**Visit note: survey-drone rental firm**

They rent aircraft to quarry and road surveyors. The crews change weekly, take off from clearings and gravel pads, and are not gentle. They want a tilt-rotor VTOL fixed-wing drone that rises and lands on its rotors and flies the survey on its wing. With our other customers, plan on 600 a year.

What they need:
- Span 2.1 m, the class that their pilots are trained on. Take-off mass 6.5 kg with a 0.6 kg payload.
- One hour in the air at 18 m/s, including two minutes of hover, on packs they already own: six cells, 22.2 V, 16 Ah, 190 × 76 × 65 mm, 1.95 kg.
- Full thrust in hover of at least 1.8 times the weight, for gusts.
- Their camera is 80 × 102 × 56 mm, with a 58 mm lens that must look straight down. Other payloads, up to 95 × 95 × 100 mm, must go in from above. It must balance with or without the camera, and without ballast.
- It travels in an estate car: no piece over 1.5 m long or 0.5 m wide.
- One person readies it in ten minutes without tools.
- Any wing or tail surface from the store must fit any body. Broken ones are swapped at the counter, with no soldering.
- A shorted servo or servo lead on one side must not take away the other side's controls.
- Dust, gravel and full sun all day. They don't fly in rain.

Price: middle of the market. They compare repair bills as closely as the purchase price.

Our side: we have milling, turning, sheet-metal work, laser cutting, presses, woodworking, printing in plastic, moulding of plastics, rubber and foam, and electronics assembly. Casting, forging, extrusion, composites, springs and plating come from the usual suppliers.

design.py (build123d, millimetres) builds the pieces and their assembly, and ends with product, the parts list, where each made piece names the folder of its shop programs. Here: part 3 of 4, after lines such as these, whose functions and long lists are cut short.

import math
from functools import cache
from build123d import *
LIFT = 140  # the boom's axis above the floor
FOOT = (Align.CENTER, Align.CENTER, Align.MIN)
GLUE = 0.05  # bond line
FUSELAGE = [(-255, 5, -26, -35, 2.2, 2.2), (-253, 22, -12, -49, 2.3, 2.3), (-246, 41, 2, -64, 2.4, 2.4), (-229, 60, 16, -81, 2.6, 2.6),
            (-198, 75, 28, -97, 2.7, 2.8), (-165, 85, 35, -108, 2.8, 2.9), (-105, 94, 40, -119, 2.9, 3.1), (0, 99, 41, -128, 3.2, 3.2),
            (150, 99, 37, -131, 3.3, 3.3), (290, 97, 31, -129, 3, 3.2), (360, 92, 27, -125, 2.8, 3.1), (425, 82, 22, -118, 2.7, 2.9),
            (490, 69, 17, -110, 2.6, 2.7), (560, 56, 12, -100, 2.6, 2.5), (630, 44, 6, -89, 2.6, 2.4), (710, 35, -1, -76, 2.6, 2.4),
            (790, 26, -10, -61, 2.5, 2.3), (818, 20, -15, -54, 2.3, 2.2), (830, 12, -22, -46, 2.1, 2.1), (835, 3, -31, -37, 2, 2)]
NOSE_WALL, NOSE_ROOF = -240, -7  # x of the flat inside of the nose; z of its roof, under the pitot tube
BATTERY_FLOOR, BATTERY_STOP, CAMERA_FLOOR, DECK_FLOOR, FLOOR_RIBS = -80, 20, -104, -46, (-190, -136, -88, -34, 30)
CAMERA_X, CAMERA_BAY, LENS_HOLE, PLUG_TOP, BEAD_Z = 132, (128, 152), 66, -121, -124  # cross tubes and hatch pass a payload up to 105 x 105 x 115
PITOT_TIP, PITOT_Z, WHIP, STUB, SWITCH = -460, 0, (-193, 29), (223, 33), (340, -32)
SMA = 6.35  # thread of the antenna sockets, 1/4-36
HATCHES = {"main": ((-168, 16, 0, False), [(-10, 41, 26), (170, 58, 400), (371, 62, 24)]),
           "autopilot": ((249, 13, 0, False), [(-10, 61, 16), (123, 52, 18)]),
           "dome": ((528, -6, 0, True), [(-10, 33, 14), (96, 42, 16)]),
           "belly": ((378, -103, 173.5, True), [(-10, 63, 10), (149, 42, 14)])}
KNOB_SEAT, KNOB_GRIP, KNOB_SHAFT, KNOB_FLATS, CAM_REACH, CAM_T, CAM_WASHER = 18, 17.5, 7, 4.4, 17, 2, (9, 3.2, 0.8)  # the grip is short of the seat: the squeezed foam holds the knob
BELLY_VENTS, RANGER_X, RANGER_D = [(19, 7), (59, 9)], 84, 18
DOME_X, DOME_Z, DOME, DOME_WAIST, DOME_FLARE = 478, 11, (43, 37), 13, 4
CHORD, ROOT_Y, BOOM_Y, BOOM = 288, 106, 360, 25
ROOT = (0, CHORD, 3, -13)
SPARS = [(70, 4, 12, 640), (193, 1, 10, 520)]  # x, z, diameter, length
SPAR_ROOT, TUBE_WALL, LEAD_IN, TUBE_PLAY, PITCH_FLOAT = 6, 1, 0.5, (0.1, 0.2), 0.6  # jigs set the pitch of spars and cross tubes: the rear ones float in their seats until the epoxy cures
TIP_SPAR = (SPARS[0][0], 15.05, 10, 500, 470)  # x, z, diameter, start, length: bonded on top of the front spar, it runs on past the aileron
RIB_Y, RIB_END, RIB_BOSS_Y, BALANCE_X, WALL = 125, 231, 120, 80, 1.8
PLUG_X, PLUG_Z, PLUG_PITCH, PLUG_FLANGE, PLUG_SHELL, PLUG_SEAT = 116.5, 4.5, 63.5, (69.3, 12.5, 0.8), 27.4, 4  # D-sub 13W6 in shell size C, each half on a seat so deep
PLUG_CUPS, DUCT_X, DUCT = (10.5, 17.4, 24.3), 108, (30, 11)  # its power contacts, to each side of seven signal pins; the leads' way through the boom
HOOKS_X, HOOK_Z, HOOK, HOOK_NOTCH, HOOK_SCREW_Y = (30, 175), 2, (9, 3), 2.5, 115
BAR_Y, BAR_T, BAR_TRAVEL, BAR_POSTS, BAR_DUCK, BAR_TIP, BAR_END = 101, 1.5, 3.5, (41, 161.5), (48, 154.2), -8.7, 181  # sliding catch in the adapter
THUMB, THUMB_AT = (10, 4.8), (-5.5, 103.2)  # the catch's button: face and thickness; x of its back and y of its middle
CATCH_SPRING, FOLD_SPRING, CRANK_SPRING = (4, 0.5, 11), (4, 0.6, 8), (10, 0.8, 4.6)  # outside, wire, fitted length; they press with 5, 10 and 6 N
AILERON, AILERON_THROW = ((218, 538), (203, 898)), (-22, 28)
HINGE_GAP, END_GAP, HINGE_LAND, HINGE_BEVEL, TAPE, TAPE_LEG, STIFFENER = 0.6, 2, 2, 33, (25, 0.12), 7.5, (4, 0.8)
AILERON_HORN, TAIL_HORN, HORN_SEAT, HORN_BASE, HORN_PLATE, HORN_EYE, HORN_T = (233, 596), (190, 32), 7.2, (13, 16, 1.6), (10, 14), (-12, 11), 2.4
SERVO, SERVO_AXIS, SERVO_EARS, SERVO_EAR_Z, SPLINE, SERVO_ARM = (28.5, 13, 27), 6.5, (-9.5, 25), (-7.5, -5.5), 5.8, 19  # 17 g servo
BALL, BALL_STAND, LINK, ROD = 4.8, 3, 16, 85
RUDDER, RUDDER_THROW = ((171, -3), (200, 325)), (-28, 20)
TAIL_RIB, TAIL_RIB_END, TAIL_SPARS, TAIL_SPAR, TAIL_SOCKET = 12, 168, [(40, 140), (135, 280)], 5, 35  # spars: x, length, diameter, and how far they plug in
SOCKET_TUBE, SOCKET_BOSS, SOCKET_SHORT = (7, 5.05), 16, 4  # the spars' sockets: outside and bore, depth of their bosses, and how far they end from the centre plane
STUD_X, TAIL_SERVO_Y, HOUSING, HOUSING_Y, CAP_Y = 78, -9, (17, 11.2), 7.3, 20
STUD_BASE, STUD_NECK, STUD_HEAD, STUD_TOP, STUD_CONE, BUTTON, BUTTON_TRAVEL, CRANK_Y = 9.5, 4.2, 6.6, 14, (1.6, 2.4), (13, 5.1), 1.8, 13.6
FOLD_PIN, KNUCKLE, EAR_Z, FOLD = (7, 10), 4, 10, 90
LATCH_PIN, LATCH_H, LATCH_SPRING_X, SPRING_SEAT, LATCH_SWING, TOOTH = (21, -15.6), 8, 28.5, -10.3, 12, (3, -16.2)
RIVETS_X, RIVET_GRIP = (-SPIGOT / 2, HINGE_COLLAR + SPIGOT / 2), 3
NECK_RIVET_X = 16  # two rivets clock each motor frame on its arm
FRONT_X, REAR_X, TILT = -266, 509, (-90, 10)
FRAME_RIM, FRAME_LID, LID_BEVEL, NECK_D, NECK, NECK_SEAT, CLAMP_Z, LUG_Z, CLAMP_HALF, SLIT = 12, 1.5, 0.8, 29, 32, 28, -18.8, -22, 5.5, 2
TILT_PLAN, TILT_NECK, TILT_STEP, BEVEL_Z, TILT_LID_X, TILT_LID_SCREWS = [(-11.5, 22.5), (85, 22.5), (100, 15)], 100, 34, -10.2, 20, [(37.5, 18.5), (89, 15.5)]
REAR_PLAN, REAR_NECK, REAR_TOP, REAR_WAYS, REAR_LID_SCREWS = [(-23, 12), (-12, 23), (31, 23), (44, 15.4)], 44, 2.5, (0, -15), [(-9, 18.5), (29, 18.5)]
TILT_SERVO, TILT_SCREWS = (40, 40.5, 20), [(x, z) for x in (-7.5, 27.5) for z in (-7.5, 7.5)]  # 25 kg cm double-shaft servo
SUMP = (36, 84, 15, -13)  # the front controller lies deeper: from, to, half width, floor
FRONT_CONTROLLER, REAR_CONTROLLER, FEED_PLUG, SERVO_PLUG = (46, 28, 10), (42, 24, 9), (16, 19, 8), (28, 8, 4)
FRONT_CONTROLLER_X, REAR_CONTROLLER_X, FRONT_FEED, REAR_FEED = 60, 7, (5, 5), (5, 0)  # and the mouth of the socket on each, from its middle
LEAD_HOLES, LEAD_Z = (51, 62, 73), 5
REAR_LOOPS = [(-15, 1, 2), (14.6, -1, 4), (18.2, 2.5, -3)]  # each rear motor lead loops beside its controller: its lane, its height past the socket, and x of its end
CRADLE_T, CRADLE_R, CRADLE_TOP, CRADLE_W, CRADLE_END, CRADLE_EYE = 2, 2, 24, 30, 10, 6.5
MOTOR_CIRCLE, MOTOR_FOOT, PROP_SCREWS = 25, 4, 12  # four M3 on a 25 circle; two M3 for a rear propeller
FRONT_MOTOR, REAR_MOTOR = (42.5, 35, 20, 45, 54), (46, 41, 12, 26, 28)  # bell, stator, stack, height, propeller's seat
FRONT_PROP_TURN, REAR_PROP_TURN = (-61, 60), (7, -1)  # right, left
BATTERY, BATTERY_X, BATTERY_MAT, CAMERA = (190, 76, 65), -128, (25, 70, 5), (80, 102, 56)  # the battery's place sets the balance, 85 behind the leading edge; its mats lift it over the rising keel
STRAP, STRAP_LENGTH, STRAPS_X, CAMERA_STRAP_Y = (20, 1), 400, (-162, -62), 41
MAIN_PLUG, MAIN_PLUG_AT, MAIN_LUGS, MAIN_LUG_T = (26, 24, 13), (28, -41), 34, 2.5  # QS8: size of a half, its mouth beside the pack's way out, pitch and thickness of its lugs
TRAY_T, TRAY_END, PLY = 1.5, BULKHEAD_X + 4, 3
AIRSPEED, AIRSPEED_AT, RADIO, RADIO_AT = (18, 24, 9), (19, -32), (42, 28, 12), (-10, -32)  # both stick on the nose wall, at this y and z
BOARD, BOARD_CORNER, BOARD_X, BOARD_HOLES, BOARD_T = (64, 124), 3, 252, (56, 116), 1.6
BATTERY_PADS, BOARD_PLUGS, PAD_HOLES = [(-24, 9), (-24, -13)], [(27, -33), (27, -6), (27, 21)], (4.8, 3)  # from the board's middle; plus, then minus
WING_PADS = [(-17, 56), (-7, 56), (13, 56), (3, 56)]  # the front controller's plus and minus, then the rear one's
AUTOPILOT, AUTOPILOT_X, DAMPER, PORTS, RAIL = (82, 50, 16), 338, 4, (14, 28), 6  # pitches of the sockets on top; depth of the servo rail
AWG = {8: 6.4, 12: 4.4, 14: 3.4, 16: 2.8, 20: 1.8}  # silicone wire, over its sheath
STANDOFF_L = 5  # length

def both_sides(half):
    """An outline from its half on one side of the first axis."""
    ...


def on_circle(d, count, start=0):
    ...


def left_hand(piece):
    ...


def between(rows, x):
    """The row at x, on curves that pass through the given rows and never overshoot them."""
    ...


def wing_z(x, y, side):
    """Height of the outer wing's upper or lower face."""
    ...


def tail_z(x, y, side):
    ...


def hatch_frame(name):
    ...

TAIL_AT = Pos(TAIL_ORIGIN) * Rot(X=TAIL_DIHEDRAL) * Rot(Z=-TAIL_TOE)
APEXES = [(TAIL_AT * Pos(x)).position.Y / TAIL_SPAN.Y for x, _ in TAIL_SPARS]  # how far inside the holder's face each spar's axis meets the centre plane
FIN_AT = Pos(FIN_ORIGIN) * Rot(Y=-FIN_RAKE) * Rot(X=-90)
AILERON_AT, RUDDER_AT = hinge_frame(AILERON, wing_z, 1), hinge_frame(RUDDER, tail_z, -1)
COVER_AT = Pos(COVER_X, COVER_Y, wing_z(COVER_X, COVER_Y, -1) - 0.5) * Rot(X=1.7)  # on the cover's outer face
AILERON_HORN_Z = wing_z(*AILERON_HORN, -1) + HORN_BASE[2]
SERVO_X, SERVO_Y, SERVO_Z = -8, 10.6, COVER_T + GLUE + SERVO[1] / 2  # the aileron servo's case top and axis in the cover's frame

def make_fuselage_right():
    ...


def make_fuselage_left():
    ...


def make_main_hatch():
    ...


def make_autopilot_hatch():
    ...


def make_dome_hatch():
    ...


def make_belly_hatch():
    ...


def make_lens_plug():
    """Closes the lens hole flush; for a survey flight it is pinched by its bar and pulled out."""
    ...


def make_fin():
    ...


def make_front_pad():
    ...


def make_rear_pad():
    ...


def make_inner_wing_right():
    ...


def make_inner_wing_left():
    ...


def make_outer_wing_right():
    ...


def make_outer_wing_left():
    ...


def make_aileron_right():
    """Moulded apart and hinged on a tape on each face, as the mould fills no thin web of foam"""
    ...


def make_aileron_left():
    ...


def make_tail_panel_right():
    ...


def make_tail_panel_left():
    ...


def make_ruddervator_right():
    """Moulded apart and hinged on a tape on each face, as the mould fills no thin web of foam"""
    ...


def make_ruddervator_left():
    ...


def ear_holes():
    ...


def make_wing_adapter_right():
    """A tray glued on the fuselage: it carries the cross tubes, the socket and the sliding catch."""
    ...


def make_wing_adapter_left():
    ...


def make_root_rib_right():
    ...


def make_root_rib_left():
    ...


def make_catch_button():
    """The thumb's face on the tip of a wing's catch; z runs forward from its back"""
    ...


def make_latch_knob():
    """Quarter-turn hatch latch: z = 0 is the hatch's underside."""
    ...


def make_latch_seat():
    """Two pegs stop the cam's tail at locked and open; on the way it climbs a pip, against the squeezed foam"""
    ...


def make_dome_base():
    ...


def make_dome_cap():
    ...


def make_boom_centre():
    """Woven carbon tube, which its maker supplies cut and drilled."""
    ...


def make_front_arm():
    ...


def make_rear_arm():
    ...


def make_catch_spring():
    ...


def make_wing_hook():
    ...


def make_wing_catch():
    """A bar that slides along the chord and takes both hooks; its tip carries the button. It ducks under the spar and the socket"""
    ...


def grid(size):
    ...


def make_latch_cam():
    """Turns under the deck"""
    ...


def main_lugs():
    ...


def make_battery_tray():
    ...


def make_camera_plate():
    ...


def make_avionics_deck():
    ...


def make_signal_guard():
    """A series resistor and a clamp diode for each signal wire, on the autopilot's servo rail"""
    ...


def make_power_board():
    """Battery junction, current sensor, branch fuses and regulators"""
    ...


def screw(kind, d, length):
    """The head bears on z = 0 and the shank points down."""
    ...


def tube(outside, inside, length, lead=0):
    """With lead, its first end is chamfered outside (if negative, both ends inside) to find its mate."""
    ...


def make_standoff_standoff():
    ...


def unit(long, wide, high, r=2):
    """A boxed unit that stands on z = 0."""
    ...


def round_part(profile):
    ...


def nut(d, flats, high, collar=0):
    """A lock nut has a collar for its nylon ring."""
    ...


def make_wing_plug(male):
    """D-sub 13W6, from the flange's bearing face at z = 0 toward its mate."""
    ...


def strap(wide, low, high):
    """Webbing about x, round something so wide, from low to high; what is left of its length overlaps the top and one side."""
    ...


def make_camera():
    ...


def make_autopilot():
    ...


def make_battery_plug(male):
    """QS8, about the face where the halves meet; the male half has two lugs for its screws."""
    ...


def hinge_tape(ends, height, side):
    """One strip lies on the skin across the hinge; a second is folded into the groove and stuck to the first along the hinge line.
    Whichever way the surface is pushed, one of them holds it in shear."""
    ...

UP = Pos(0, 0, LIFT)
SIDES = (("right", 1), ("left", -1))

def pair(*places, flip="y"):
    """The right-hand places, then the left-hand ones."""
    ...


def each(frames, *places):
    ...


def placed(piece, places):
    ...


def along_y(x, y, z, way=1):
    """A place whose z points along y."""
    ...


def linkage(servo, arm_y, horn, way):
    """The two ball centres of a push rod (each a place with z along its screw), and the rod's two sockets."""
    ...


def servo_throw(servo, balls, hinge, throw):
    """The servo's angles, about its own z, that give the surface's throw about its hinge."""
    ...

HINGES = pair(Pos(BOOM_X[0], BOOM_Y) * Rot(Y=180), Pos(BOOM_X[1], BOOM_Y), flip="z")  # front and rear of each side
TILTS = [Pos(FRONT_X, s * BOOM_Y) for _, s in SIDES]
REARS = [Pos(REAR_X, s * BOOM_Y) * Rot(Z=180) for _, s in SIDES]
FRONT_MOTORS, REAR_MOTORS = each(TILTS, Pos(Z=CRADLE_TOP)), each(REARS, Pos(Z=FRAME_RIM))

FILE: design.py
FRONT_BELLS = [at * Rot(Z=a) for at, a in zip(FRONT_MOTORS, FRONT_PROP_TURN)]
REAR_BELLS = [at * Rot(Z=a) for at, a in zip(REAR_MOTORS, REAR_PROP_TURN)]
FRONT_PROPS, REAR_PROPS = each(FRONT_BELLS, Pos(Z=FRONT_MOTOR[4])), each(REAR_BELLS, Pos(Z=REAR_MOTOR[4]))
TILT_LIDS, REAR_LIDS = each(TILTS, Pos(Z=FRAME_RIM)), each(REARS, Pos(Z=-FRAME_RIM) * Rot(X=180))
WING_SERVO = COVER_AT * Pos(SERVO_X, SERVO_Y, SERVO_Z) * Rot(X=-90)
TAIL_SERVO = TAIL_AT * along_y(STUD_X, TAIL_SERVO_Y, 0)
SERVOS = pair(WING_SERVO, TAIL_SERVO)  # aileron and tail of each side
WING_HORN, RUDDER_HORN = Pos(*AILERON_HORN, AILERON_HORN_Z) * Rot(X=180), TAIL_AT * Pos(*TAIL_HORN, HORN_SEAT / 2)
HORNS = pair(WING_HORN, RUDDER_HORN)
WING_BALLS, WING_SOCKETS = linkage(WING_SERVO, Pos(0, SERVO_ARM, 6.6 + BALL_STAND), WING_HORN, -1)
TAIL_BALLS, TAIL_SOCKETS = linkage(TAIL_SERVO, Pos(0, -SERVO_ARM, CRANK_Y - TAIL_SERVO_Y + BALL_STAND), RUDDER_HORN, -1)
BALLS = pair(*WING_BALLS, *TAIL_BALLS)
BALL_GRIPS = [2, HORN_T, HORN_T, HORN_T] * 2
KNOBS = [hatch_frame(name) for name in HATCHES]
PLUGS = pair(along_y(PLUG_X, ROOT_Y + GLUE + PLUG_SEAT, PLUG_Z, -1))
SOCKETS = pair(along_y(PLUG_X, ROOT_Y + GLUE - PLUG_SEAT, PLUG_Z))
POSTS = pair(*[along_y(x, BAR_Y - BAR_T - 0.2, HOOK_Z, -1) for x in BAR_POSTS])
BUTTON_Y = (2 + HOUSING_Y) / 2
TRAY_TOP, DECK_TOP, PLATE_TOP = BATTERY_FLOOR + TRAY_T, DECK_FLOOR + PLY, CAMERA_FLOOR + PLY
BOARD_Z, BATTERY_Z = DECK_TOP + STANDOFF_L, TRAY_TOP + BATTERY_MAT[2]
MAIN_PLUG_PLACE = Pos(*MAIN_PLUG_AT, TRAY_TOP) * Rot(Z=90)
NECKS = [at * Pos(x) for k in (0, 1) for at, x in ((TILTS[k], TILT_NECK), (REARS[k], REAR_NECK))]  # front and rear of each side
FRONT_CONTROLLERS, REAR_CONTROLLERS = each(TILTS, Pos(FRONT_CONTROLLER_X, 0, SUMP[3])), each(REARS, Pos(REAR_CONTROLLER_X, 0, -FRAME_RIM))
FEEDS = [at for k in (0, 1) for at in (FRONT_CONTROLLERS[k] * Pos(*FRONT_FEED, FRONT_CONTROLLER[2]), REAR_CONTROLLERS[k] * Pos(*REAR_FEED, REAR_CONTROLLER[2]))]
SERVO_PLUGS = [at for k in (0, 1) for at in (pair(COVER_AT * Pos(0, -6, SERVO_Z + SERVO[1] / 2))[k], FEEDS[2 * k] * Pos(-FEED_PLUG[0] / 2, 0, FEED_PLUG[2]))]  # aileron and tilt of each side
SOCKET_LENGTHS = [math.floor(depth - SOCKET_SHORT) for depth in APEXES]


def carbon_bar(length):
    with BuildPart() as bar:
        Box(*STIFFENER, length, align=FOOT)
    return bar.part


# ---------------------------------------------------------------- words for the product's description

def c(name, *numbers):
    return [f"{name}-{n}" for n in numbers or (1,)]


def of(name, k, count=1, *which):
    """Side k's copies of a piece that has count a side; which picks some of them."""
    return [f"{name}-{k * count + n}" for n in which or range(1, count + 1)]


def spot(at, *point):
    return [round(v, 3) for v in (UP * at * Pos(*point)).position] if point else [round(v, 3) for v in (UP * at).position]


def way(at, x, y, z):
    return [round(v, 5) for v in (at * Pos(x, y, z)).position - at.position]


def put(copies, direction=None, travel=30, **more):
    return {"put": copies, **({"from": list(direction), "travel": travel} if direction else {}), **more}


def group(name, *steps):
    return {"group": name, "steps": list(steps)}


def made(name, material, finish, **more):
    return {name: {"folder": name.lower().replace(" ", "_"), "material": material, "finish": finish, **more}}


def bought(name, what, finish=None, grams=None, material=None, **more):
    return {name: {k: v for k, v in dict(bought=what, finish=finish, grams=grams, material=material, **more).items() if v is not None}}


def female(d, pitch, *holes):
    return [{"male": False, "d": d, "pitch": pitch, "from": list(a), "to": list(b)} for a, b in holes]


def cable(d, finish, *runs):
    """Runs of (body, point, point, ...) in the airframe's sizes."""
    stops = [(body, Vector(p) + Vector(0, 0, LIFT)) for body, *points in runs for p in points]
    heading = lambda k: ((stops[min(k + 1, len(stops) - 1)][1] - stops[k][1]).normalized() if k < len(stops) - 1 else Vector()) + ((stops[k][1] - stops[k - 1][1]).normalized() if k else Vector())
    return {"d": d, "finish": finish, "through": [[body, [round(v, 2) for v in p], [round(v, 3) for v in heading(k).normalized()]] for k, (body, p) in enumerate(stops)]}


def moving_bodies(k):
    side = SIDES[k][0]
    arm = lambda n, tube_name: of("Hinge arm", k, 2, n) + of(tube_name, k) + of("Rivet", k, 8, 4 * n - 1, 4 * n) + of("Frame rivet", k, 4, 2 * n - 1, 2 * n) + of("Fold pin", k, 2, n) + [
        copy for name in ("Latch pin", "Fold spring", "Arm bush", "Neck bush", "Feed plug") for copy in of(name, k, 2, n)]
    ball = lambda n: of("Link ball", k, 4, n) + of("Link screw", k, 4, n) + of("Link nut", k, 4, n)
    horn = lambda n: of("Horn", k, 2, n) + of("Horn plate", k, 2, n) + of("Horn screw", k, 2, n) + ball(2 * n)
    rod = lambda n: of("Link socket", k, 4, 2 * n - 1, 2 * n) + of("Rod nut", k, 4, 2 * n - 1, 2 * n) + of("Push rod", k, 2, n)
    bodies = {
        "wing": c(f"Inner wing {side}") + c(f"Outer wing {side}") + c(f"Root rib {side}") + c(f"Aileron tape {side}") + of("Servo", k, 2, 1) + of("Hinge base", k, 2) + of("Base bush", k, 2) + of("Rivet", k, 8, 1, 2, 5, 6)
        + [n for name in ("Front spar", "Rear spar", "Tip spar", "Boom centre", "Boom fairing", "Wing plug", "Servo frame", "Servo cover") for n in of(name, k)]
        + of("Wing hook", k, 2) + of("Hook screw", k, 2) + of("Plug screw", k, 4, 1, 2) + of("Cover screw", k, 4) + of("Servo plug", k, 2, 1),
        "wing catch": of("Wing catch", k) + of("Catch button", k),
        "front arm": arm(1, "Front arm") + of("Tilt frame", k) + of("Tilt lid", k) + of("Tilt servo", k) + of("Front controller", k) + of("Case screw", k, 8) + of("Tilt lid screw", k, 4) + of("Front clamp screw", k) + of("Grommet", k, 3)
        + of("Servo plug", k, 2, 2),
        "rear arm": arm(2, "Rear arm") + of("Rear frame", k) + of("Rear lid", k) + of("Rear controller", k) + of("Rear lid screw", k, 4) + of("Rear clamp screw", k)
        + of("Rear motor base", k) + of("Rear motor windings", k) + of("Rear motor screw", k, 4),
        "front latch": of("Fold latch", k, 2, 1), "rear latch": of("Fold latch", k, 2, 2),
        "tilt": of("Tilt output", k) + of("Tilt disc", k, 2) + of("Spline screw", k, 2) + of("Motor cradle", k) + of("Disc screw", k, 8) + of("Front motor base", k) + of("Front motor windings", k) + of("Front motor screw", k, 4),
        "front rotor": of("Front motor bell", k) + c(f"Front propeller {side}") + of("Spinner nut", k),
        "rear rotor": of("Rear motor bell", k) + c(f"Rear propeller {side}") + of("Propeller washer", k) + of("Propeller screw", k, 2),
        "aileron servo": of("Servo output", k, 2, 1) + of("Servo arm", k) + of("Arm screw", k) + ball(1),
        "aileron rod": rod(1), "aileron": c(f"Aileron {side}") + of("Aileron bar", k) + horn(1),
        "tail servo": of("Servo output", k, 2, 2) + of("Drive stud", k) + of("Tail crank", k) + ball(3),
        "tail rod": rod(2), "ruddervator": c(f"Ruddervator {side}") + of("Ruddervator bar", k) + horn(2),
        "tail button": of("Tail button", k)}
    return {f"{side} {name}": copies for name, copies in bodies.items()}


def side_joins(k):
    side = SIDES[k][0]
    one = lambda name, count=1, n=1: f"{name} {side}-1" if count == 0 else of(name, k, count, n)[0]
    half, inner, outer, rib, boom = (one("Fuselage", 0), one("Inner wing", 0), one("Outer wing", 0), one("Root rib", 0), one("Boom centre"))
    panel, tail_rib, holder, adapter = (one(name, 0) for name in ("Tail panel", "Tail rib", "Tail holder", "Wing adapter"))
    glued = [(part, one(spar)) for part in (inner, outer, rib, boom) for spar in ("Front spar", "Rear spar")]
    glued += [(inner, rib), (inner, boom), (outer, boom), (one("Boom fairing"), boom), (one("Tip spar"), outer), (one("Hinge base", 2, 1), boom), (one("Hinge base", 2, 2), boom),
              (one("Hinge arm", 2, 1), one("Front arm")), (one("Hinge arm", 2, 2), one("Rear arm")), (one("Front controller"), one("Tilt frame")), (one("Rear controller"), one("Rear lid")),
              (one("Servo", 2, 1), one("Servo cover")), (one("Servo frame"), outer), (one("Aileron tape", 0), outer), (one("Aileron tape", 0), one("Aileron", 0)), (one("Aileron bar"), one("Aileron", 0)),
              (one("Ruddervator tape", 0), panel), (one("Ruddervator tape", 0), one("Ruddervator", 0)), (one("Ruddervator bar"), one("Ruddervator", 0)),
              (panel, tail_rib), (one("Crank cap"), tail_rib), (holder, half), (adapter, half), (one("Catch button"), one("Wing catch")),
              (one("Servo plug", 2, 1), one("Servo", 2, 1)), (one("Servo plug", 2, 2), one("Front controller"))]
    glued += [two for yoke, end in zip(c("Tail yoke", 1, 2), ("Front", "Rear")) for two in ((one(f"{end} tail socket"), holder), (one(f"{end} tail socket"), yoke), (yoke, half))]
    glued += [(part, one(spar)) for part in (panel, tail_rib) for spar in ("Front tail spar", "Rear tail spar")]
    glued += [(name + "-1", part) for name in ("Front cross tube", "Rear cross tube") for part in (half, adapter)]
    glued += [(name + "-1", half) for name in ("Fin", "Front pad", "Rear pad", "Battery tray", "Camera plate", "Avionics deck", "Pitot tube")]
    glued += [(socket, half) for socket in c("Antenna socket", 1, 2)]
    pressed = [(one(name, 2, n), one("Hinge arm", 2, n)) for name in ("Fold pin", "Latch pin") for n in (1, 2)]
    pressed += [(one("Feed plug", 2, n), one(f"{end} controller")) for n, end in ((1, "Front"), (2, "Rear"))]  # held by its sprung contacts
    glued += [(one(f"{name} bush", 2, n), one(seat, *which)) for n in (1, 2) for name, seat, *which in (("Base", "Hinge base", 2, n), ("Arm", "Hinge arm", 2, n), ("Neck", ("Tilt frame", "Rear frame")[n - 1]))]
    clamped = [(one("Tilt frame"), one("Front arm")), (one("Rear frame"), one("Rear arm"))]
    return [[*two, how] for how, pairs in (("glue", glued), ("press", pressed), ("clamp", clamped)) for two in pairs]


def side_joints(k):
    """Joints, stops, loops, springs and drives of one side."""
    side, s = SIDES[k]
    joints, stops, loops, springs, drives = [], [], [], [], []
    mine = lambda at: pair(at)[k]

    def joint(name, on, at, axis, kind="hinge", **more):
        joints.append({"name": f"{side} {name}", "type": kind, "on": on if on == "frame" else f"{side} {on}", "moves": f"{side} {name}", "at": at, "axis": axis, **more})

    def stop(name, at, a, b):
        stops.append({"joint": f"{side} {name}", "at": at, "between": a + b})

    def drive(name, fixed, moving, rated, peak, speed):
        drives.append({"joint": f"{side} {name}", "by": fixed + moving, "rated": rated, "peak": peak, "speed": speed, "brake": False})

    bar_y, adapter = s * (BAR_Y - BAR_T / 2), c(f"Wing adapter {side}")
    joint("wing catch", "frame", spot(Pos(BAR_POSTS[0], bar_y, HOOK_Z)), [1, 0, 0], "slide", range=[0, BAR_TRAVEL])
    stop("wing catch", 0, of("Wing catch", k), adapter)
    stop("wing catch", BAR_TRAVEL, of("Wing catch", k), adapter)
    springs.append({"copy": of("Catch spring", k, 2, 1)[0], "from": [f"{side} wing catch", spot(Pos(BAR_DUCK[0], bar_y, HOOK_Z))], "to": ["frame", spot(Pos(BAR_DUCK[0] + CATCH_SPRING[2], bar_y, HOOK_Z))]})
    joint("wing", "frame", spot(Pos(SPARS[0][0], s * ROOT_Y, SPARS[0][1])), [0, s, 0], "slide", range=[0, ROOT_Y], comes_out=True,
          after={f"{side} wing catch": BAR_TRAVEL}, holds_by=of("Wing catch", k) + of("Wing hook", k, 2, 1))
    stop("wing", 0, c(f"Root rib {side}"), adapter)
    for n, end in ((1, "front"), (2, "rear")):
        at, latch, base, arm = HINGES[2 * k + n - 1], of("Fold latch", k, 2, n), of("Hinge base", k, 2, n), of("Hinge arm", k, 2, n)
        joint(f"{end} arm", "wing", spot(at, *FOLD_PIN, 0), way(at, 0, 0, 1), range=[0, FOLD], after={f"{side} {end} latch": LATCH_SWING}, holds_by=latch + base)
        joint(f"{end} latch", f"{end} arm", spot(at, *LATCH_PIN, 0), way(at, 0, 0, 1), range=[0, LATCH_SWING])
        stop(f"{end} arm", 0, arm, base)
        stop(f"{end} arm", FOLD, arm, base)
        stop(f"{end} latch", 0, latch, base)
        stop(f"{end} latch", LATCH_SWING, latch, of(f"{end.title()} arm", k))
        springs.append({"copy": of("Fold spring", k, 2, n)[0], "from": [f"{side} {end} arm", spot(at, LATCH_SPRING_X, SPRING_SEAT, 0)], "to": [f"{side} {end} latch", spot(at, LATCH_SPRING_X, SPRING_SEAT - FOLD_SPRING[2], 0)]})
    joint("tilt", "front arm", spot(TILTS[k]), [0, 1, 0], range=list(TILT), lifted=True)
    joint("front rotor", "tilt", spot(FRONT_MOTORS[k]), [0, 0, s])
    joint("rear rotor", "rear arm", spot(REAR_MOTORS[k]), [0, 0, -s])
    drive("tilt", of("Tilt servo", k), of("Tilt output", k), 1.2, 2.4, 400)
    drive("front rotor", of("Front motor base", k), of("Front motor bell", k), 0.6, 1.05, 66600)  # 0.019 N m/A at 32 and 55 A
    drive("rear rotor", of("Rear motor base", k), of("Rear motor bell", k), 0.47, 0.74, 60000)  # 0.021 N m/A at 22 and 35 A
    for n, name, surface, on, servo, balls, hinge, throw in ((1, "aileron", "aileron", "wing", WING_SERVO, WING_BALLS, AILERON_AT, AILERON_THROW),
                                                             (2, "tail", "ruddervator", "frame", TAIL_SERVO, TAIL_BALLS, TAIL_AT * RUDDER_AT, RUDDER_THROW)):
        joint(f"{name} servo", on, spot(mine(servo)), way(mine(servo), 0, 0, s), range=servo_throw(servo, balls, hinge, throw))
        joint(f"{name} rod", f"{name} servo", spot(mine(balls[0])), way(mine(balls[0]), 0, 0, 1), "ball", range={"tilt": [-12, 12], "lean": [-12, 12], "turn": [-50, 50]})
        joint(surface, on, spot(mine(hinge), 0, s * 150, 0), way(mine(hinge), 0, 1, 0), range=list(throw), flexes=f"{surface.title()} tape {side}-1")
        loops.append({"between": [f"{side} {name} rod", f"{side} {surface}"], "type": "ball", "at": spot(mine(balls[1])), "axis": way(mine(balls[1]), 0, 0, 1)})
        drive(f"{name} servo", of("Servo", k, 2, n), of("Servo output", k, 2, n), 0.15, 0.3, 460)
    tail = mine(TAIL_AT)
    joint("tail button", "frame", spot(tail, STUD_X, s * BUTTON_Y, 0), way(tail, 0, 0, -1), "slide", range=[0, BUTTON_TRAVEL])
    stop("tail button", 0, of("Tail button", k), of("Drive stud", k))
    stop("tail button", BUTTON_TRAVEL, of("Tail button", k), c(f"Tail rib {side}"))
    springs.append({"copy": of("Catch spring", k, 2, 2)[0], "from": ["frame", spot(tail, STUD_X + 9.6, s * BUTTON_Y, -9.5)], "to": [f"{side} tail button", spot(tail, STUD_X + 9.6, s * BUTTON_Y, CATCH_SPRING[2] - 9.5)]})
    springs.append({"copy": of("Crank spring", k)[0], "from": [f"{side} tail servo", spot(tail, STUD_X, s * CRANK_Y, 0)], "to": ["frame", spot(tail, STUD_X, s * (CRANK_Y + CRANK_SPRING[2]), 0)]})
    return dict(joints=joints, stops=stops, loops=loops, springs=springs, drives=drives)


RAIL_X, RAIL_Z, ROOF = AUTOPILOT_X - AUTOPILOT[0] / 2 + RAIL, DECK_TOP + DAMPER + 8, DECK_TOP + DAMPER + AUTOPILOT[2]
GUARD_X = RAIL_X - BOARD_T  # front of the signal guard, where the signal leads start


def into_port(n, side):
    """Down into one of the sockets on the autopilot's top, counted aft from the middle."""
    return [(AUTOPILOT_X + n * PORTS[0], side * PORTS[1] / 2, z) for z in (ROOF + 3, ROOF - 3)]


def from_nose(size, at, up):
    """Out of the outer flank of a unit on the nose wall, so far above its middle, and round the battery's corner."""
    (_, wide, thick), (y, z) = size, at
    x, side = NOSE_WALL + thick / 2, math.copysign(1, y)
    return [(x, y + side * wide / 2, z + up), (x + 2, side * BATTERY[1] / 2, z + up), (BATTERY_X - BATTERY[0] / 2, side * (BATTERY[1] / 2 + 9), z + up)]


def twisted(x0, x1, y, lane, widest):
    """Two loose turns along an arm, from a lead's lane (radius, angle) and back to it: the slack for folding."""
    (r, start), points = lane, []
    for n in range(13):
        reach, angle = r + (widest - r) * min(1, n / 3, (12 - n) / 3), math.radians(start + 60 * n)
        points.append((x0 + (x1 - x0) * n / 12, y + reach * math.cos(angle), reach * math.sin(angle)))
    return points


def on(at, *points):
    return [(at * Pos(*p)).position for p in points]

def side_cables(k):
    """Leads of several cores are drawn as one cable"""
    side, s = SIDES[k]
    wing, front, rear, tilt = (f"{side} {name}" for name in ("wing", "front arm", "rear arm", "tilt"))
    y, top, runs, z = s * BOOM_Y, BOARD_Z + BOARD_T, [], PLUG_Z
    linked, plug = (PLUG_CUPS[1] + PLUG_CUPS[2]) / 2, FEED_PLUG[0] / 2
    cups = [PLUG_X + x for x in (-linked, linked, -PLUG_CUPS[0], PLUG_CUPS[0])]  # as WING_PADS
    kinds = [(AWG[gauge], colour) for gauge in (12, 14) for colour in ("red rubber", "black rubber")]
    mine = lambda *points: [(u, s * v, w) for u, v, w in points]

    # From the board to the wing's socket, under the hatch's ledge and beside the camera's way out
    for kind, x, (u, v), lane, high in zip(kinds, cups, WING_PADS, (61, 78, 66, 74), (-17, -20, -12, -14)):
        u += BOARD_X
        runs.append(cable(*kind, ("frame", *mine((u, v, top), (u - 1, v + 0.4, top + 6), (u - 8, v + 3, high - 4), (u - 22, (v + lane) / 2 + 2, high), (198, lane, high),
                                                 (x + 32, lane, high / 2 - 2), (x + 7, lane + 6, 1), (x, 90, z), (x, 95, z)))))
    runs.append(cable(4, "orange rubber", ("frame", *mine((GUARD_X, 12, RAIL_Z), (RAIL_X - 8, 13, RAIL_Z + 1), (280, 24, -18), (258, 46, -8), (222, 66, -11), (198, 70, -13), (PLUG_X + 32, 70, -7),
                                                          (PLUG_X + 7, 76, 1), (PLUG_X, 90, z), (PLUG_X, 97, z)))))

    # From the wing's plug, without a splice, through the boom and under its spars to the plug of each controller and servo
    def through_wing(x, way, duct, high, out):
        return mine((x, out, z), (x, 135, z), ((x + duct) / 2 - 3 * way, 235, high), (duct - 7 * way, 322, high), (duct - way, BOOM_Y - 14, high))

    ahead = [(kinds[0], cups[0], 117, 104, 2, (2.4, 90 + 90 * s), on(FEEDS[2 * k], (plug + 9, -4 * s, 3.5), (plug, -4 * s, 4))),
             (kinds[1], cups[1], 117, 109, 2, (2.4, 90 - 90 * s), on(FEEDS[2 * k], (plug + 9, 2 * s - 1, 3.5), (plug, 2 * s, 4))),
             ((1.6, "white rubber"), PLUG_X - 4, 115, 103, 7, (3.4, 270), on(FEEDS[2 * k], (plug + 9, 3, 1.5), (plug, 7, 3))),
             ((2.2, "orange rubber"), PLUG_X - 1.5, 115, 107, 7.5, (3.7, 90), on(SERVO_PLUGS[2 * k + 1], (SERVO_PLUG[0] / 2 + 9, -1, 1), (SERVO_PLUG[0] / 2, 0, 2)))]
    for kind, x, out, duct, high, lane, end in ahead:
        slack = twisted(-67, FRONT_X + TILT_NECK + 7, y, lane, 6)
        _, v, w = slack[0]
        wide = y + 2.8 * (v - y) if kind[0] > 3 else y + s * w / 3
        runs.append(cable(*kind, (wing, *through_wing(x, -1, duct, high, out), (duct - 10, (y + wide) / 2 - 2 * s, high / 2 - 2), (SPARS[0][0], wide, -6.5), (36, (v + wide) / 2, w / 2 - 2), (4, v, w)),
                          (front, (-58, v, w), *slack, (FRONT_X + TILT_NECK - 5, v + 1, w), *end)))
    aft = [(kinds[2], cups[2], 117, 113.5, 2, (1.9, 90 - 90 * s), -4 * s), (kinds[3], cups[3], 117, 117.5, 2.5, (1.9, 90 + 90 * s), 2 * s), ((1.6, "white rubber"), PLUG_X + 4, 115, 116, 7.5, (2.8, 90), 7)]
    for kind, x, out, duct, high, lane, across in aft:
        slack = twisted(343, REAR_X - REAR_NECK - 7, y, lane, 7)
        _, v, w = slack[0]
        runs.append(cable(*kind, (wing, *through_wing(x, 1, duct, high, out), (duct + 10, v - 2 * s, high - 1), (160, v + (v - y), -4), (SPARS[1][0], v + (v - y), -7.5), (235, v, w - 2), (272, v, w)),
                          (rear, (334, v, w), *slack, (REAR_X - REAR_NECK + 5, v, w), *on(FEEDS[2 * k + 1], (plug + 8, across, 4), (plug, across, 4)))))
    cover, half = pair(COVER_AT)[k], SERVO_PLUG[0] / 2
    to_plug = [*mine((PLUG_X + 1.5, 115, z), (PLUG_X + 1.5, 135, z), (113, 235, 8), (111.5, 335, 7.5), (111.5, 385, 7), (135, 430, 5), (100, 470, 7), (140, 510, 7), (152, 550, 8)),
               *on(SERVO_PLUGS[2 * k], (half + 12, -7 * s, 0), (half + 3, 0, 2), (half, 0, 2))]  # its waves let the cover come out
    to_servo = on(SERVO_PLUGS[2 * k], (-half, 0, 2), (-half - 3, 0, 2), (-half - 12, -8 * s, 0), (-half - 9, -21 * s, -4), (-half + 4, -20 * s, -6)) + on(cover, (SERVO_X + 2, s * (SERVO_Y - SERVO[2]), SERVO_Z))
    for n, colour in enumerate(("brown rubber", "red rubber", "orange rubber"), -1):  # the aileron servo's lead
        runs += [cable(1.2, colour, (wing, *[Vector(p) + Vector(0, 0, 1.2 * n) for p in points])) for points in (to_plug, to_servo)]
    runs.append(cable(2.2, "orange rubber", (front, *on(SERVO_PLUGS[2 * k + 1], (-half, 0, 2), (-half - 4, 0, 2)), (FRONT_X + TILT_SERVO[0] - TILT_SERVO[2] / 2, y + 4, 5))))

    for n, x in enumerate(LEAD_HOLES):  # motor leads; the front ones loop round the tilt axis, so that the tilt only straightens them
        x, u, low = FRONT_X + x, FRONT_X + 3.5 * (1 - n), 3.5 * n
        runs.append(cable(AWG[14], "black rubber", (tilt, (u, y - 13, CRADLE_TOP + 2.2), (u, y - 26, CRADLE_TOP + 2.2), (u - 2, y - 33.5, CRADLE_TOP - 3), (u - 7, y - 35, 10)),
                          (front, (u - 2, y - 34, 1 - 0.6 * low), (FRONT_X + 14, y - 32, -0.5 - low), (FRONT_X + 27, y - 28, -2 - low), (x - 14, y - 30, -5), (x - 7, y - 35, -1), (x - 1.5, y - 32, 4),
                           (x, y - 25, LEAD_Z), (x, y - 16, LEAD_Z), (x, y - 9.5, 1.5), (x, y - 7, SUMP[3] + FRONT_CONTROLLER[2]))))
        (lane, high, end), x, v = REAR_LOOPS[n], REAR_WAYS[1], 2.85 * (n - 1)  # the loop lets the lid come off with its controller
        flank, turn = math.copysign(REAR_CONTROLLER[1] / 2, lane), [(14 + 8 * math.sin(a * math.pi / 4), lane, 8 * math.cos(a * math.pi / 4) - 1) for a in range(5)]
        runs.append(cable(AWG[16], "black rubber", (rear, *on(REARS[k], (x, v, FRAME_RIM + 6), (x, v, FRAME_RIM), (x, v, 9), (x + 3, v + flank / 3, high + 1.5), (-5, flank + v / 4, high), (4, lane, high + 3),
                                                              *turn, (end + 4, lane, -9), (end, flank, -8)))))
    lead = (pair(TAIL_SERVO)[k] * Pos(-SERVO_AXIS, 0, 3 - SERVO[2])).position
    runs.append(cable(2.2, "orange rubber", ("frame", *mine((GUARD_X, 7.5, RAIL_Z), (RAIL_X - 9, 6, RAIL_Z + 3), (RAIL_X - 10, 3, ROOF + 3), (RAIL_X + 2, 1.5, ROOF + 7), (AUTOPILOT_X + 30, 1.5, ROOF + 4), (388, 5, -21),
                                                            (402, 5, -28), (530, 5, -30), (622, 5, -25), (668, 5, -20), (690, 11, -25)), lead)))

    # 6 V and its return, from this side's own regulator to the wing's socket and to the tail servo
    u, v = BOARD_PLUGS[1 + s]
    u, v = BOARD_X + u, s * v
    to_wing = mine((u - 11, v + 3, -22), (250, 40, -21), (224, 50, -25), (198, 68, -23), (160, 72, -17), (133, 76, -8), (PLUG_X + 6, 84, 0), (PLUG_X + 4.5, 91, z - 2), (PLUG_X + 4.5, 97, z - 2))
    to_tail = [*mine((u + 5, 13, ROOF - 1), (RAIL_X - 6, 8, ROOF + 5), (AUTOPILOT_X - 15, 5, ROOF + 6), (AUTOPILOT_X + 30, 5, ROOF + 3), (388, 8, -22), (402, 8, -28), (530, 8, -30), (622, 8, -26),
                     (668, 8, -22), (690, 13, -28)), lead + Vector(0, s, -2.5)]
    for n, colour in ((-1, "red rubber"), (1, "black rubber")):
        for out, points in ((1, to_wing), (-1, to_tail)):
            rise = mine((u + 2 * n, v + 0.8 * out, top), (u + 2 * n - out, v + 1.5 * out, top + 6))
            runs.append(cable(AWG[20], colour, ("frame", *rise, *[Vector(p) + Vector(0, 0, n * out * AWG[20] / 2) for p in points])))
    return runs


def fuselage_cables():
    """All but the pack's own leads and the shutter's keep to the walls, clear of the ways of battery and camera."""
    top, pilot, runs = BOARD_Z + BOARD_T, AUTOPILOT_X, []
    (_, long, high), (mouth_x, mouth_y) = MAIN_PLUG, MAIN_PLUG_AT
    z = TRAY_TOP + high / 2
    for n, ((u, v), colour) in enumerate(zip(BATTERY_PADS, ("red rubber", "black rubber"))):  # from the socket to the board's underside, and the pack's own
        x, u, lane = mouth_x + 6 - 12 * n, BOARD_X + u, z - 3.5 + 7 * n
        runs.append([(AWG[8], colour), (x, mouth_y - long, z), (x + 1, mouth_y - long - 6, z), (x + 11, -82, z + 2 * n), (x + 34, -85, lane), (140, -82, lane), (178, -70, lane), (199, -48 - 8 * n, lane),
                     (u - 11, v - 24, lane + 2), (u - 2, v - 6, -59), (u, v, DECK_FLOOR + 2), (u, v, BOARD_Z)])
        runs.append([(AWG[8], colour), (x, mouth_y + long - 4, z), (x, -12, z), (x - 2, 10 - 6 * n, z + 10), (x / 2, 28 - 12 * n, -44), (-6, 30 - 12 * n, -35), (BATTERY_X + BATTERY[0] / 2, 28 - 12 * n, -34)])
    u, v = BOARD_PLUGS[1]
    runs += [[(3, "red rubber"), (BOARD_X + u, v, top), (BOARD_X + u, v, ROOF + 2), (BOARD_X + u + 6, v, -10), (pilot - 34, -7, -10), *into_port(-2, -1)],  # 5 V and battery sense to the POWER socket
             [(3, "black rubber"), (DOME_X, 0, DOME_Z + WALL), (DOME_X, 0, -4), (DOME_X + 5, 6, -17), (DOME_X + 15, 23, -22), (DOME_X + 6, 42, -24), (460, 44, -24), (448, 24, -22), (446, 0, -21),
              (438, -24, -22), (420, -25, -22), (411, -6, -21), (400, 0, -20), (390, 2, -18), (pilot + 37, 10, -12), *into_port(2, 1)],  # this lead and the next lie in bights, so that their hatches lift off
             [(2, "black rubber"), (*(KNOBS[3] * Pos(RANGER_X, 0, -8)).position,), (461, -1, -77), (468, -10, -68), (480, -27, -62), (468, -45, -58), (446, -41, -58), (440, -10, -59), (435, 23, -58), (417, 24, -53),
              (409, 4, -43), (398, -5, -35), (388, -13, -24), (pilot + 36, -14, -13), *into_port(2, -1)],
             [(1.8, "brass"), (STUB[0], 0, STUB[1] - 26), (STUB[0] + 4, 0, -2), (250, 14, -4), (300, 38, -12), (312, 42, DECK_TOP + 10)],
             [(2, "black rubber"), (326, 42, DECK_TOP + 10), (326, 36, -18), (pilot - 13, 22, -13), *into_port(-1, 1)],
             [(2, "black rubber"), (326, -42, DECK_TOP + 9), (326, -36, -18), (pilot - 13, -22, -13), *into_port(-1, -1)],
             [(2, "black rubber"), (SWITCH[0], -76, SWITCH[1]), (SWITCH[0] - 1, -62, -28), (pilot, -34, -16), (pilot, -21, -13), *into_port(0, -1)],
             [(2, "black rubber"), *from_nose(RADIO, RADIO_AT, -6), (-190, -60, -35), (-120, -72, -28), (40, -84, -34), (160, -80, -32), (199, -72, -31), (280, -70, -26),
              (pilot, -56, -15), (pilot + 13, -36, -12), (pilot + 14, -21, -12), *into_port(1, -1)],
             [(2, "black rubber"), (CAMERA_X + 20, 14, PLATE_TOP + CAMERA[2]), (CAMERA_X + 28, 16, -34), (200, 17, -27), (250, 14, -16), (RAIL_X - 16, 1, RAIL_Z + 5), (GUARD_X, 0, RAIL_Z)],  # shutter, plugged in at the camera
             [(1.8, "brass"), (WHIP[0], 0, WHIP[1] - 26), (WHIP[0], -6, -4), (WHIP[0] - 1, -32, -4), (-204, -47, -13), *from_nose(RADIO, RADIO_AT, 6)[::-1]],
             [(2, "black rubber"), *from_nose(AIRSPEED, AIRSPEED_AT, -6), (-190, 60, -38), (-120, 76, -38), (40, 84, -34), (160, 80, -32), (199, 72, -31), (270, 68, -24),
              (296, 44, -16), (pilot - 31, 19, -12), *into_port(-2, 1)]]
    for n in (0, 1):  # total and static pressure
        runs.append([(3, "clear"), (-205, 3.2 * n - 1.6, PITOT_Z), (-198, 3.6 * n, -1), (-186 - 3 * n, 18 + n, -4), (-189 - 2 * n, 41 - n, -7), (-204, 48 - 3.4 * n, -17),
                     *from_nose(AIRSPEED, AIRSPEED_AT, 6 - 6 * n)[::-1]])
    return [cable(*kind, ("frame", *points)) for kind, *points in runs]


def wing_steps(k):
    side, s = SIDES[k]
    out, inward, above, below, ahead, aft = (0, s, 0), (0, -s, 0), (0, 0, 1), (0, 0, -1), (-1, 0, 0), (1, 0, 0)
    cover = pair(COVER_AT)[k]
    under, shaft = way(cover, 0, 0, -1), way(SERVOS[2 * k], 0, 0, 1)
    here = lambda name: [f"@{side} {name}"]
    part = lambda name: c(f"{name} {side}")

    def rivets(*numbers):
        return [put(of("Rivet", k, 8, n), way(RIVETS[8 * k + n - 1], 0, 0, 1), 12) for n in numbers]

    def on_both_flanks(name, count):
        copies = of(name, k, count)
        return [put(copies[:count // 2], (0, -1, 0), 12), put(copies[count // 2:], (0, 1, 0), 12)]

    def arm(n, end, outward, frame):
        return [put(of("Base bush", k, 2, n), outward), put(of("Hinge arm", k, 2, n), outward), put(of("Arm bush", k, 2, n), outward, 45), put(of("Fold pin", k, 2, n), above, 35), put(of("Fold spring", k, 2, n), inward, 15), put(of("Fold latch", k, 2, n), inward, 15),
                put(of("Latch pin", k, 2, n), above, 25), put(of(f"{end} arm", k), outward), *rivets(4 * n - 1, 4 * n), frame, put(here(frame["group"].split(" ", 1)[1]), outward, 40),
                *[put(of("Frame rivet", k, 4, e), way(FRAME_RIVETS[4 * k + e - 1], 0, 0, 1), 12) for e in (2 * n - 1, 2 * n)], put(of(f"{end} clamp screw", k), (0, -1 if n == 1 else 1, 0), 15)]

    motor = lambda end: of(f"{end} motor base", k) + of(f"{end} motor windings", k) + of(f"{end} motor bell", k)
    tilt_unit = group(f"{side} tilt unit", put(of("Tilt frame", k)), put(of("Neck bush", k, 2, 1), aft, 40), put(of("Grommet", k, 3), (0, -1, 0), 8), put(of("Tilt servo", k) + of("Tilt output", k), ahead, 50), *on_both_flanks("Case screw", 8),
                      *on_both_flanks("Tilt disc", 2), put(of("Front controller", k), above), put(of("Feed plug", k, 2, 1), path=[[FEED_PLUG[0] / 2 + 1, 0, 0], [0, 0, 30]]), put(of("Servo plug", k, 2, 2), above),
                      put(of("Tilt lid", k), above), put(of("Tilt lid screw", k, 4), above, 12),
                      group(f"{side} cradle", put(of("Motor cradle", k)), put(motor("Front"), above), put(of("Front motor screw", k, 4), below, 40)), put(here("cradle"), above, 40),
                      *on_both_flanks("Disc screw", 8), *on_both_flanks("Spline screw", 2))
    rear_unit = group(f"{side} rear unit", put(of("Rear frame", k)), put(of("Neck bush", k, 2, 2), ahead, 40), put(motor("Rear"), above), put(of("Rear motor screw", k, 4), below, 35),
                      group(f"{side} rear lid", put(of("Rear lid", k)), put(of("Rear controller", k), above), put(of("Feed plug", k, 2, 2), ahead)), put(here("rear lid"), below), put(of("Rear lid screw", k, 4), below, 12))
    return group(
        f"{side} wing", put(of("Boom centre", k)), put(of("Hinge base", k, 2, 1), ahead), put(of("Hinge base", k, 2, 2), aft), *rivets(1, 2, 5, 6),
        *arm(1, "Front", ahead, tilt_unit), *arm(2, "Rear", aft, rear_unit),
        put(of("Front spar", k) + of("Rear spar", k), inward, 320), put(part("Inner wing"), inward, 360),
        group(f"{side} outer wing", put(part("Outer wing")), put(of("Tip spar", k), inward, 620)), put(here("outer wing"), out, 290), put(of("Boom fairing", k), above),
        group(f"{side} root rib", put(part("Root rib")), put(of("Wing hook", k, 2), inward), put(of("Hook screw", k, 2), above)),
        put(here("root rib"), inward, 130), put(of("Wing plug", k), inward), put(of("Plug screw", k, 4, 1, 2), inward),
        group(f"{side} aileron", put(part("Aileron")), put(of("Aileron bar", k), (-1, 0, -0.6)), put(part("Aileron tape"), (-1, 0, 0.3)), *horn_steps(k, 1)), put(here("aileron"), aft, 70),
        group(f"{side} aileron servo", put(of("Servo", k, 2, 1) + of("Servo output", k, 2, 1) + of("Servo arm", k)), put(of("Arm screw", k), shaft, 12), put(of("Servo cover", k), under), put(of("Servo plug", k, 2, 1), above)),
        put(of("Servo frame", k), under), put(here("aileron servo"), under), put(of("Cover screw", k, 4), under, 12), *rod_steps(k, 1, under))


def horn_steps(k, n):
    at = HORNS[2 * k + n - 1]
    return [put(of("Horn", k, 2, n), way(at, 0, 0, 1)), put(of("Horn plate", k, 2, n), way(at, 0, 0, -1)), put(of("Horn screw", k, 2, n), way(at, 0, 0, -1), 12)]


def rod_steps(k, n, direction):
    name, ends = f"{SIDES[k][0]} rod {n}", (2 * n - 1, 2 * n)
    screwed_on = [put(copies, way(LINK_SOCKETS[4 * k + e - 1], -1, 0, 0), 15) for e in ends for copies in (of("Rod nut", k, 4, e), of("Link socket", k, 4, e) + of("Link ball", k, 4, e))]
    steps = [group(name, put(of("Push rod", k, 2, n)), *screwed_on), put([f"@{name}"], direction)]
    for e in ends:
        steps += [put(of("Link screw", k, 4, e), way(BALLS[4 * k + e - 1], 0, 0, 1), 14), put(of("Link nut", k, 4, e), way(BALLS[4 * k + e - 1], 0, 0, -1), 5)]
    return steps


def root_steps(k):
    """The wing's adapter and the tail's holder go on the closed fuselage; socket and servo follow from outside, and come out the same way."""
    side, s = SIDES[k]
    out, inward, span = (0, s, 0), (0, -s, 0), way(pair(TAIL_AT)[k], 0, s, 0)
    return [group(f"{side} adapter", put(c(f"Wing adapter {side}")),
                  *[put(copies, inward, 50) for copies in (of("Wing catch", k), of("Catch spring", k, 2, 1), of("Post washer", k, 2), of("Post screw", k, 2))], put(of("Catch button", k), (-1, 0, 0), 10)),
            put([f"@{side} adapter"], out, 60), put(of("Wing socket", k), out), put(of("Plug screw", k, 4, 3, 4), out),
            put(c(f"Tail holder {side}"), span, 60), put(of("Front tail socket", k) + of("Rear tail socket", k), span, 60), put(of("Servo", k, 2, 2) + of("Servo output", k, 2, 2), span, 50), put(of("Servo screw", k, 2), span),
            put(of("Drive stud", k), span), put(of("Stud plate", k), span), put(of("Plate screw", k, 2), span)]


def tail_steps(k):
    """A tail panel is bonded on its holder, which serves as the jig."""
    side, s = SIDES[k]
    tail = pair(TAIL_AT)[k]
    span, top = way(tail, 0, s, 0), way(tail, 0, 0, 1)
    return [put(c(f"Tail rib {side}"), span), put(of("Tail button", k), path=[way(tail, 0, 0, -1.5), way(tail, 0, 20 * s, 0)]),
            put(of("Catch spring", k, 2, 2), span), put(of("Tail crank", k), span), put(of("Crank spring", k), span), put(of("Crank cap", k), span),
            put(of("Front tail spar", k) + of("Rear tail spar", k), span, 60), put(c(f"Tail panel {side}"), span, 250),
            group(f"{side} ruddervator", put(c(f"Ruddervator {side}")), put(of("Ruddervator bar", k), way(tail, -1, 0, 0.6)), put(c(f"Ruddervator tape {side}"), way(tail, -1, 0, -0.3)), *horn_steps(k, 2)),
            put([f"@{side} ruddervator"], way(tail, 1, 0, 0), 70), *rod_steps(k, 2, top)]


def hatch_steps(n, name, *extras):
    """The tongue goes in first; then the hatch swings down about its top edge."""
    at, end, copy = KNOBS[n - 1], HATCHES[name][1][-1][0], f"{name.title()} hatch"
    outward, inward, foot = way(at, 0, 0, 1), way(at, 0, 0, -1), (at * Pos(end)).position
    high = abs(between(FUSELAGE, foot.X)[3 if name == "belly" else 2] - foot.Z)
    swing, off = {"main": 6, "dome": 8}.get(name, 16), outward if name == "dome" else way(at, -1, 0, 0.45)
    return [group(copy, put(c(copy)), put(c("Latch seat", n), inward), put(c("Latch knob", n), outward), *[put(c(f"Latch {part}", n), inward) for part in ("cam", "washer", "screw")], *extras),
            put([f"@{copy}"], off, 120, turn={"at": spot(at, end, 0, high), "axis": way(at, 0, 1, 0), "angle": swing})]


RIVETS = [at * Pos(x, 0, z * BOOM / 2) * Rot(X=90 - 90 * z) for at in HINGES for x in RIVETS_X for z in (1, -1)]
FRAME_RIVETS = each(NECKS, *[along_y(NECK_RIVET_X, s * NECK_D / 2, 0, s) for s in (-1, 1)])
LINK_SOCKETS = pair(*WING_SOCKETS, *TAIL_SOCKETS)
FOAM = {"Fuselage right": make_fuselage_right, "Fuselage left": make_fuselage_left, "Main hatch": make_main_hatch, "Autopilot hatch": make_autopilot_hatch, "Dome hatch": make_dome_hatch,
        "Belly hatch": make_belly_hatch, "Lens plug": make_lens_plug, "Fin": make_fin, "Front pad": make_front_pad, "Rear pad": make_rear_pad,
        "Inner wing right": make_inner_wing_right, "Inner wing left": make_inner_wing_left, "Outer wing right": make_outer_wing_right, "Outer wing left": make_outer_wing_left,
        "Aileron right": make_aileron_right, "Aileron left": make_aileron_left, "Tail panel right": make_tail_panel_right, "Tail panel left": make_tail_panel_left,
        "Ruddervator right": make_ruddervator_right, "Ruddervator left": make_ruddervator_left}

if __name__ == "__main__":
    foam = {name: make() for name, make in FOAM.items()}
    right_tail, left_tail = ([at] for at in pair(TAIL_AT))
    aileron_tape, rudder_tape = hinge_tape(AILERON, wing_z, 1), hinge_tape(RUDDER, tail_z, -1)
    motor_screws, lid_screws = on_circle(MOTOR_CIRCLE, 4, 45), lambda holes: [Pos(x, y, FRAME_LID) for x, y in both_sides(holes)]
    cross_tube = lambda x, z, d, _, play: (tube(d + 2 * TUBE_WALL, d + play, 2 * ROOT_Y - 4, -LEAD_IN), [along_y(x, 2 - ROOT_Y, z)])
    spar = lambda x, z, d, length: (tube(d, d - 2 * TUBE_WALL, length, LEAD_IN), pair(along_y(x, SPAR_ROOT, z)))
    tail_spar = lambda x, length: (tube(TAIL_SPAR, TAIL_SPAR - 2 * TUBE_WALL, length, LEAD_IN), pair(TAIL_AT * along_y(x, -TAIL_SOCKET, 0)))
    tail_socket = lambda n: (tube(*SOCKET_TUBE, SOCKET_LENGTHS[n], -LEAD_IN), pair(TAIL_AT * along_y(TAIL_SPARS[n][0], 0, 0, -1)))
    booms = {"Boom centre": make_boom_centre(), "Front arm": make_front_arm(), "Rear arm": make_rear_arm()}
    assembly = Compound(children=[
        UP * foam["Fuselage right"],  # Fuselage right-1
        UP * foam["Fuselage left"],  # Fuselage left-1
        UP * KNOBS[0] * foam["Main hatch"],  # Main hatch-1
        UP * KNOBS[1] * foam["Autopilot hatch"],  # Autopilot hatch-1
        UP * KNOBS[2] * foam["Dome hatch"],  # Dome hatch-1
        UP * KNOBS[3] * foam["Belly hatch"],  # Belly hatch-1
        *placed(make_latch_knob(), KNOBS),  # Latch knob
        *placed(make_latch_cam(), each(KNOBS, Pos(Z=-CAM_T / 2))),  # Latch cam
        *placed(make_latch_seat(), KNOBS),  # Latch seat
        *placed(tube(*CAM_WASHER), each(KNOBS, Pos(Z=-CAM_T) * Rot(X=180))),  # Latch washer
        *placed(screw("pan", 2.9, 9.5), each(KNOBS, Pos(Z=-CAM_T - CAM_WASHER[2]) * Rot(X=180))),  # Latch screw
        UP * foam["Lens plug"],  # Lens plug-1
        UP * FIN_AT * foam["Fin"],  # Fin-1
        UP * foam["Front pad"],  # Front pad-1
        UP * foam["Rear pad"],  # Rear pad-1
        UP * Pos(DOME_X, 0, DOME_Z) * make_dome_base(),  # Dome base-1
        UP * Pos(DOME_X, 0, DOME_Z + DOME_WAIST) * make_dome_cap(),  # Dome cap-1
        UP * Pos(DOME_X + 1, 0, DOME_Z + WALL) * unit(36, 36, 12, 8),  # Satellite receiver-1
        UP * KNOBS[3] * Pos(RANGER_X) * round_part([(0, -8), (RANGER_D / 2, -8), (RANGER_D / 2, 20.5), (6, 20.5), (6, 19.5), (0, 19.5)]),  # Range finder-1
        *placed(round_part([(0, -26), (SMA / 2, -26), (SMA / 2, -1), (5, -1), (5, 0), (SMA / 2, 0), (SMA / 2, 7), (0, 7)]), [Pos(x, 0, z) for x, z in (WHIP, STUB)]),  # Antenna socket
        UP * Pos(WHIP[0], 0, WHIP[1]) * round_part([(SMA / 2, 0), (6.2, 0), (6.2, 24), (5.4, 26), (5.4, 29), (6.2, 31), (6.4, 120), (5, 135), (2.8, 175), (2.6, 190), (0, 192), (0, 7.5), (SMA / 2, 7.5)]),  # Whip antenna-1
        UP * Pos(STUB[0], 0, STUB[1]) * round_part([(SMA / 2, 0), (12, 0), (13, 1.5), (13, 12), (11.5, 47), (10, 49), (0, 49), (0, 7.5), (SMA / 2, 7.5)]),  # Stub antenna-1
        UP * Pos(PITOT_TIP, 0, PITOT_Z) * Rot(Y=90) * round_part([(0.6, 0), (1.2, 0), (2, 3), (2, 225.1), (3.5, 225.1), (3.5, 255), (0.6, 255)]),  # Pitot tube-1
        UP * along_y(SWITCH[0], -76, SWITCH[1], -1) * round_part([(0, 0), (4, 0), (4, 18.5), (3, 19), (3, 22), (2, 23), (0, 23)]),  # Arming button-1
        UP * Pos(Z=BATTERY_FLOOR + TRAY_T / 2) * make_battery_tray(),  # Battery tray-1
        *placed(unit(*BATTERY_MAT, 0.6), [Pos(x, 0, TRAY_TOP) for x in STRAPS_X]),  # Battery mat
        UP * Pos(BATTERY_X, 0, BATTERY_Z) * unit(*BATTERY, 4),  # Battery-1
        *placed(strap(BATTERY[1], -TRAY_T, BATTERY_MAT[2] + BATTERY[2]), [Pos(x, 0, TRAY_TOP) for x in STRAPS_X]),  # Battery strap
        UP * MAIN_PLUG_PLACE * make_battery_plug(True),  # Battery socket-1
        UP * MAIN_PLUG_PLACE * make_battery_plug(False),  # Battery plug-1
        *placed(screw("button", 3, 10), [Pos(x, y, TRAY_TOP + MAIN_LUG_T) for x, y in main_lugs()]),  # Socket screw
        *placed(nut(3, 5.5, 2.4, 1.6), [Pos(x, y, BATTERY_FLOOR) * Rot(X=180) for x, y in main_lugs()]),  # Socket nut

        UP * Pos(NOSE_WALL, *RADIO_AT) * Rot(Y=90) * unit(*RADIO),  # Telemetry radio-1
        UP * Pos(NOSE_WALL, *AIRSPEED_AT) * Rot(Y=90) * unit(*AIRSPEED),  # Airspeed sensor-1
        UP * Pos(CAMERA_X, 0, CAMERA_FLOOR + PLY / 2) * make_camera_plate(),  # Camera plate-1
        UP * Pos(CAMERA_X, 0, PLATE_TOP) * make_camera(),  # Camera-1
        *placed(strap(CAMERA[0], -PLY, CAMERA[2]), [Pos(CAMERA_X, s * CAMERA_STRAP_Y, PLATE_TOP) * Rot(Z=90) for _, s in SIDES]),  # Camera strap
        UP * Pos(Z=DECK_FLOOR + PLY / 2) * make_avionics_deck(),  # Avionics deck-1
        UP * Pos(BOARD_X, 0, BOARD_Z) * make_power_board(),  # Power board-1
        *placed(make_standoff_standoff(), [Pos(BOARD_X + x, y, DECK_TOP) for x, y in grid(BOARD_HOLES)]),  # Board spacer
        *placed(screw("flat", 3, 14), [Pos(BOARD_X + x, y, DECK_FLOOR) * Rot(X=180) for x, y in grid(BOARD_HOLES)]),  # Board screw
        *placed(nut(3, 5.5, 2.4, 1.6), [Pos(BOARD_X + x, y, BOARD_Z + BOARD_T) for x, y in grid(BOARD_HOLES)]),  # Board nut
        UP * Pos(AUTOPILOT_X, 0, DECK_TOP) * unit(66, 40, DAMPER, 1),  # Damping pad-1
        UP * Pos(AUTOPILOT_X, 0, DECK_TOP + DAMPER) * make_autopilot(),  # Autopilot-1
        UP * Pos(RAIL_X - BOARD_T / 2, 0, RAIL_Z) * Rot(Y=90) * make_signal_guard(),  # Signal guard-1
        UP * Pos(315, 44, DECK_TOP) * unit(44, 30, 10),  # Survey receiver-1
        UP * Pos(315, -44, DECK_TOP) * unit(40, 22, 9),  # Radio receiver-1
        *placed(*cross_tube(*SPARS[0], TUBE_PLAY[0])),  # Front cross tube
        *placed(*cross_tube(*SPARS[1], TUBE_PLAY[1])),  # Rear cross tube
        UP * make_wing_adapter_right(),  # Wing adapter right-1
        UP * make_wing_adapter_left(),  # Wing adapter left-1
        *placed(make_wing_catch(), pair(Pos(Y=BAR_Y - BAR_T / 2) * Rot(X=90), flip="z")),  # Wing catch
        *placed(make_catch_button(), pair(Plane((*THUMB_AT, ROOT[2]), x_dir=(0, 1, 0), z_dir=(-1, 0, 0)).location)),  # Catch button
        *placed(make_catch_spring(), pair(Pos(BAR_DUCK[0], BAR_Y - BAR_T / 2, HOOK_Z) * Rot(Y=90), TAIL_AT * Pos(STUD_X + 9.6, BUTTON_Y, -9.5))),  # Catch spring
        *placed(tube(6, 2.7, 0.5), POSTS),  # Post washer
        *placed(screw("pan", 2.2, 6.5), each(POSTS, Pos(Z=0.5))),  # Post screw
        *placed(make_wing_plug(False), SOCKETS),  # Wing socket
        *placed(make_wing_plug(True), PLUGS),  # Wing plug
        *placed(screw("pan", 2.9, 6.5), each([PLUGS[0], SOCKETS[0], PLUGS[1], SOCKETS[1]], *[Pos(x - PLUG_X, 0, PLUG_FLANGE[2]) for x in ear_holes()])),  # Plug screw
        UP * make_root_rib_right(),  # Root rib right-1
        UP * make_root_rib_left(),  # Root rib left-1
        *placed(make_wing_hook(), pair(*[Pos(x, ROOT_Y, HOOK_Z) for x in HOOKS_X], flip="z")),  # Wing hook
        *placed(screw("button", 2.5, 6), pair(*[Pos(x, HOOK_SCREW_Y, HOOK_Z + HOOK[1] / 2 + 2) for x in HOOKS_X])),  # Hook screw
        *placed(*spar(*SPARS[0])),  # Front spar
        *placed(*spar(*SPARS[1])),  # Rear spar
        *placed(tube(TIP_SPAR[2], TIP_SPAR[2] - 2 * TUBE_WALL, TIP_SPAR[4]), pair(along_y(TIP_SPAR[0], TIP_SPAR[3], TIP_SPAR[1]))),  # Tip spar
        UP * foam["Inner wing right"],  # Inner wing right-1
        UP * foam["Inner wing left"],  # Inner wing left-1
        UP * foam["Outer wing right"],  # Outer wing right-1
        UP * foam["Outer wing left"],  # Outer wing left-1
        UP * foam["Aileron right"],  # Aileron right-1
        UP * foam["Aileron left"],  # Aileron left-1
        UP * aileron_tape,  # Aileron tape right-1
        UP * left_hand(aileron_tape),  # Aileron tape left-1
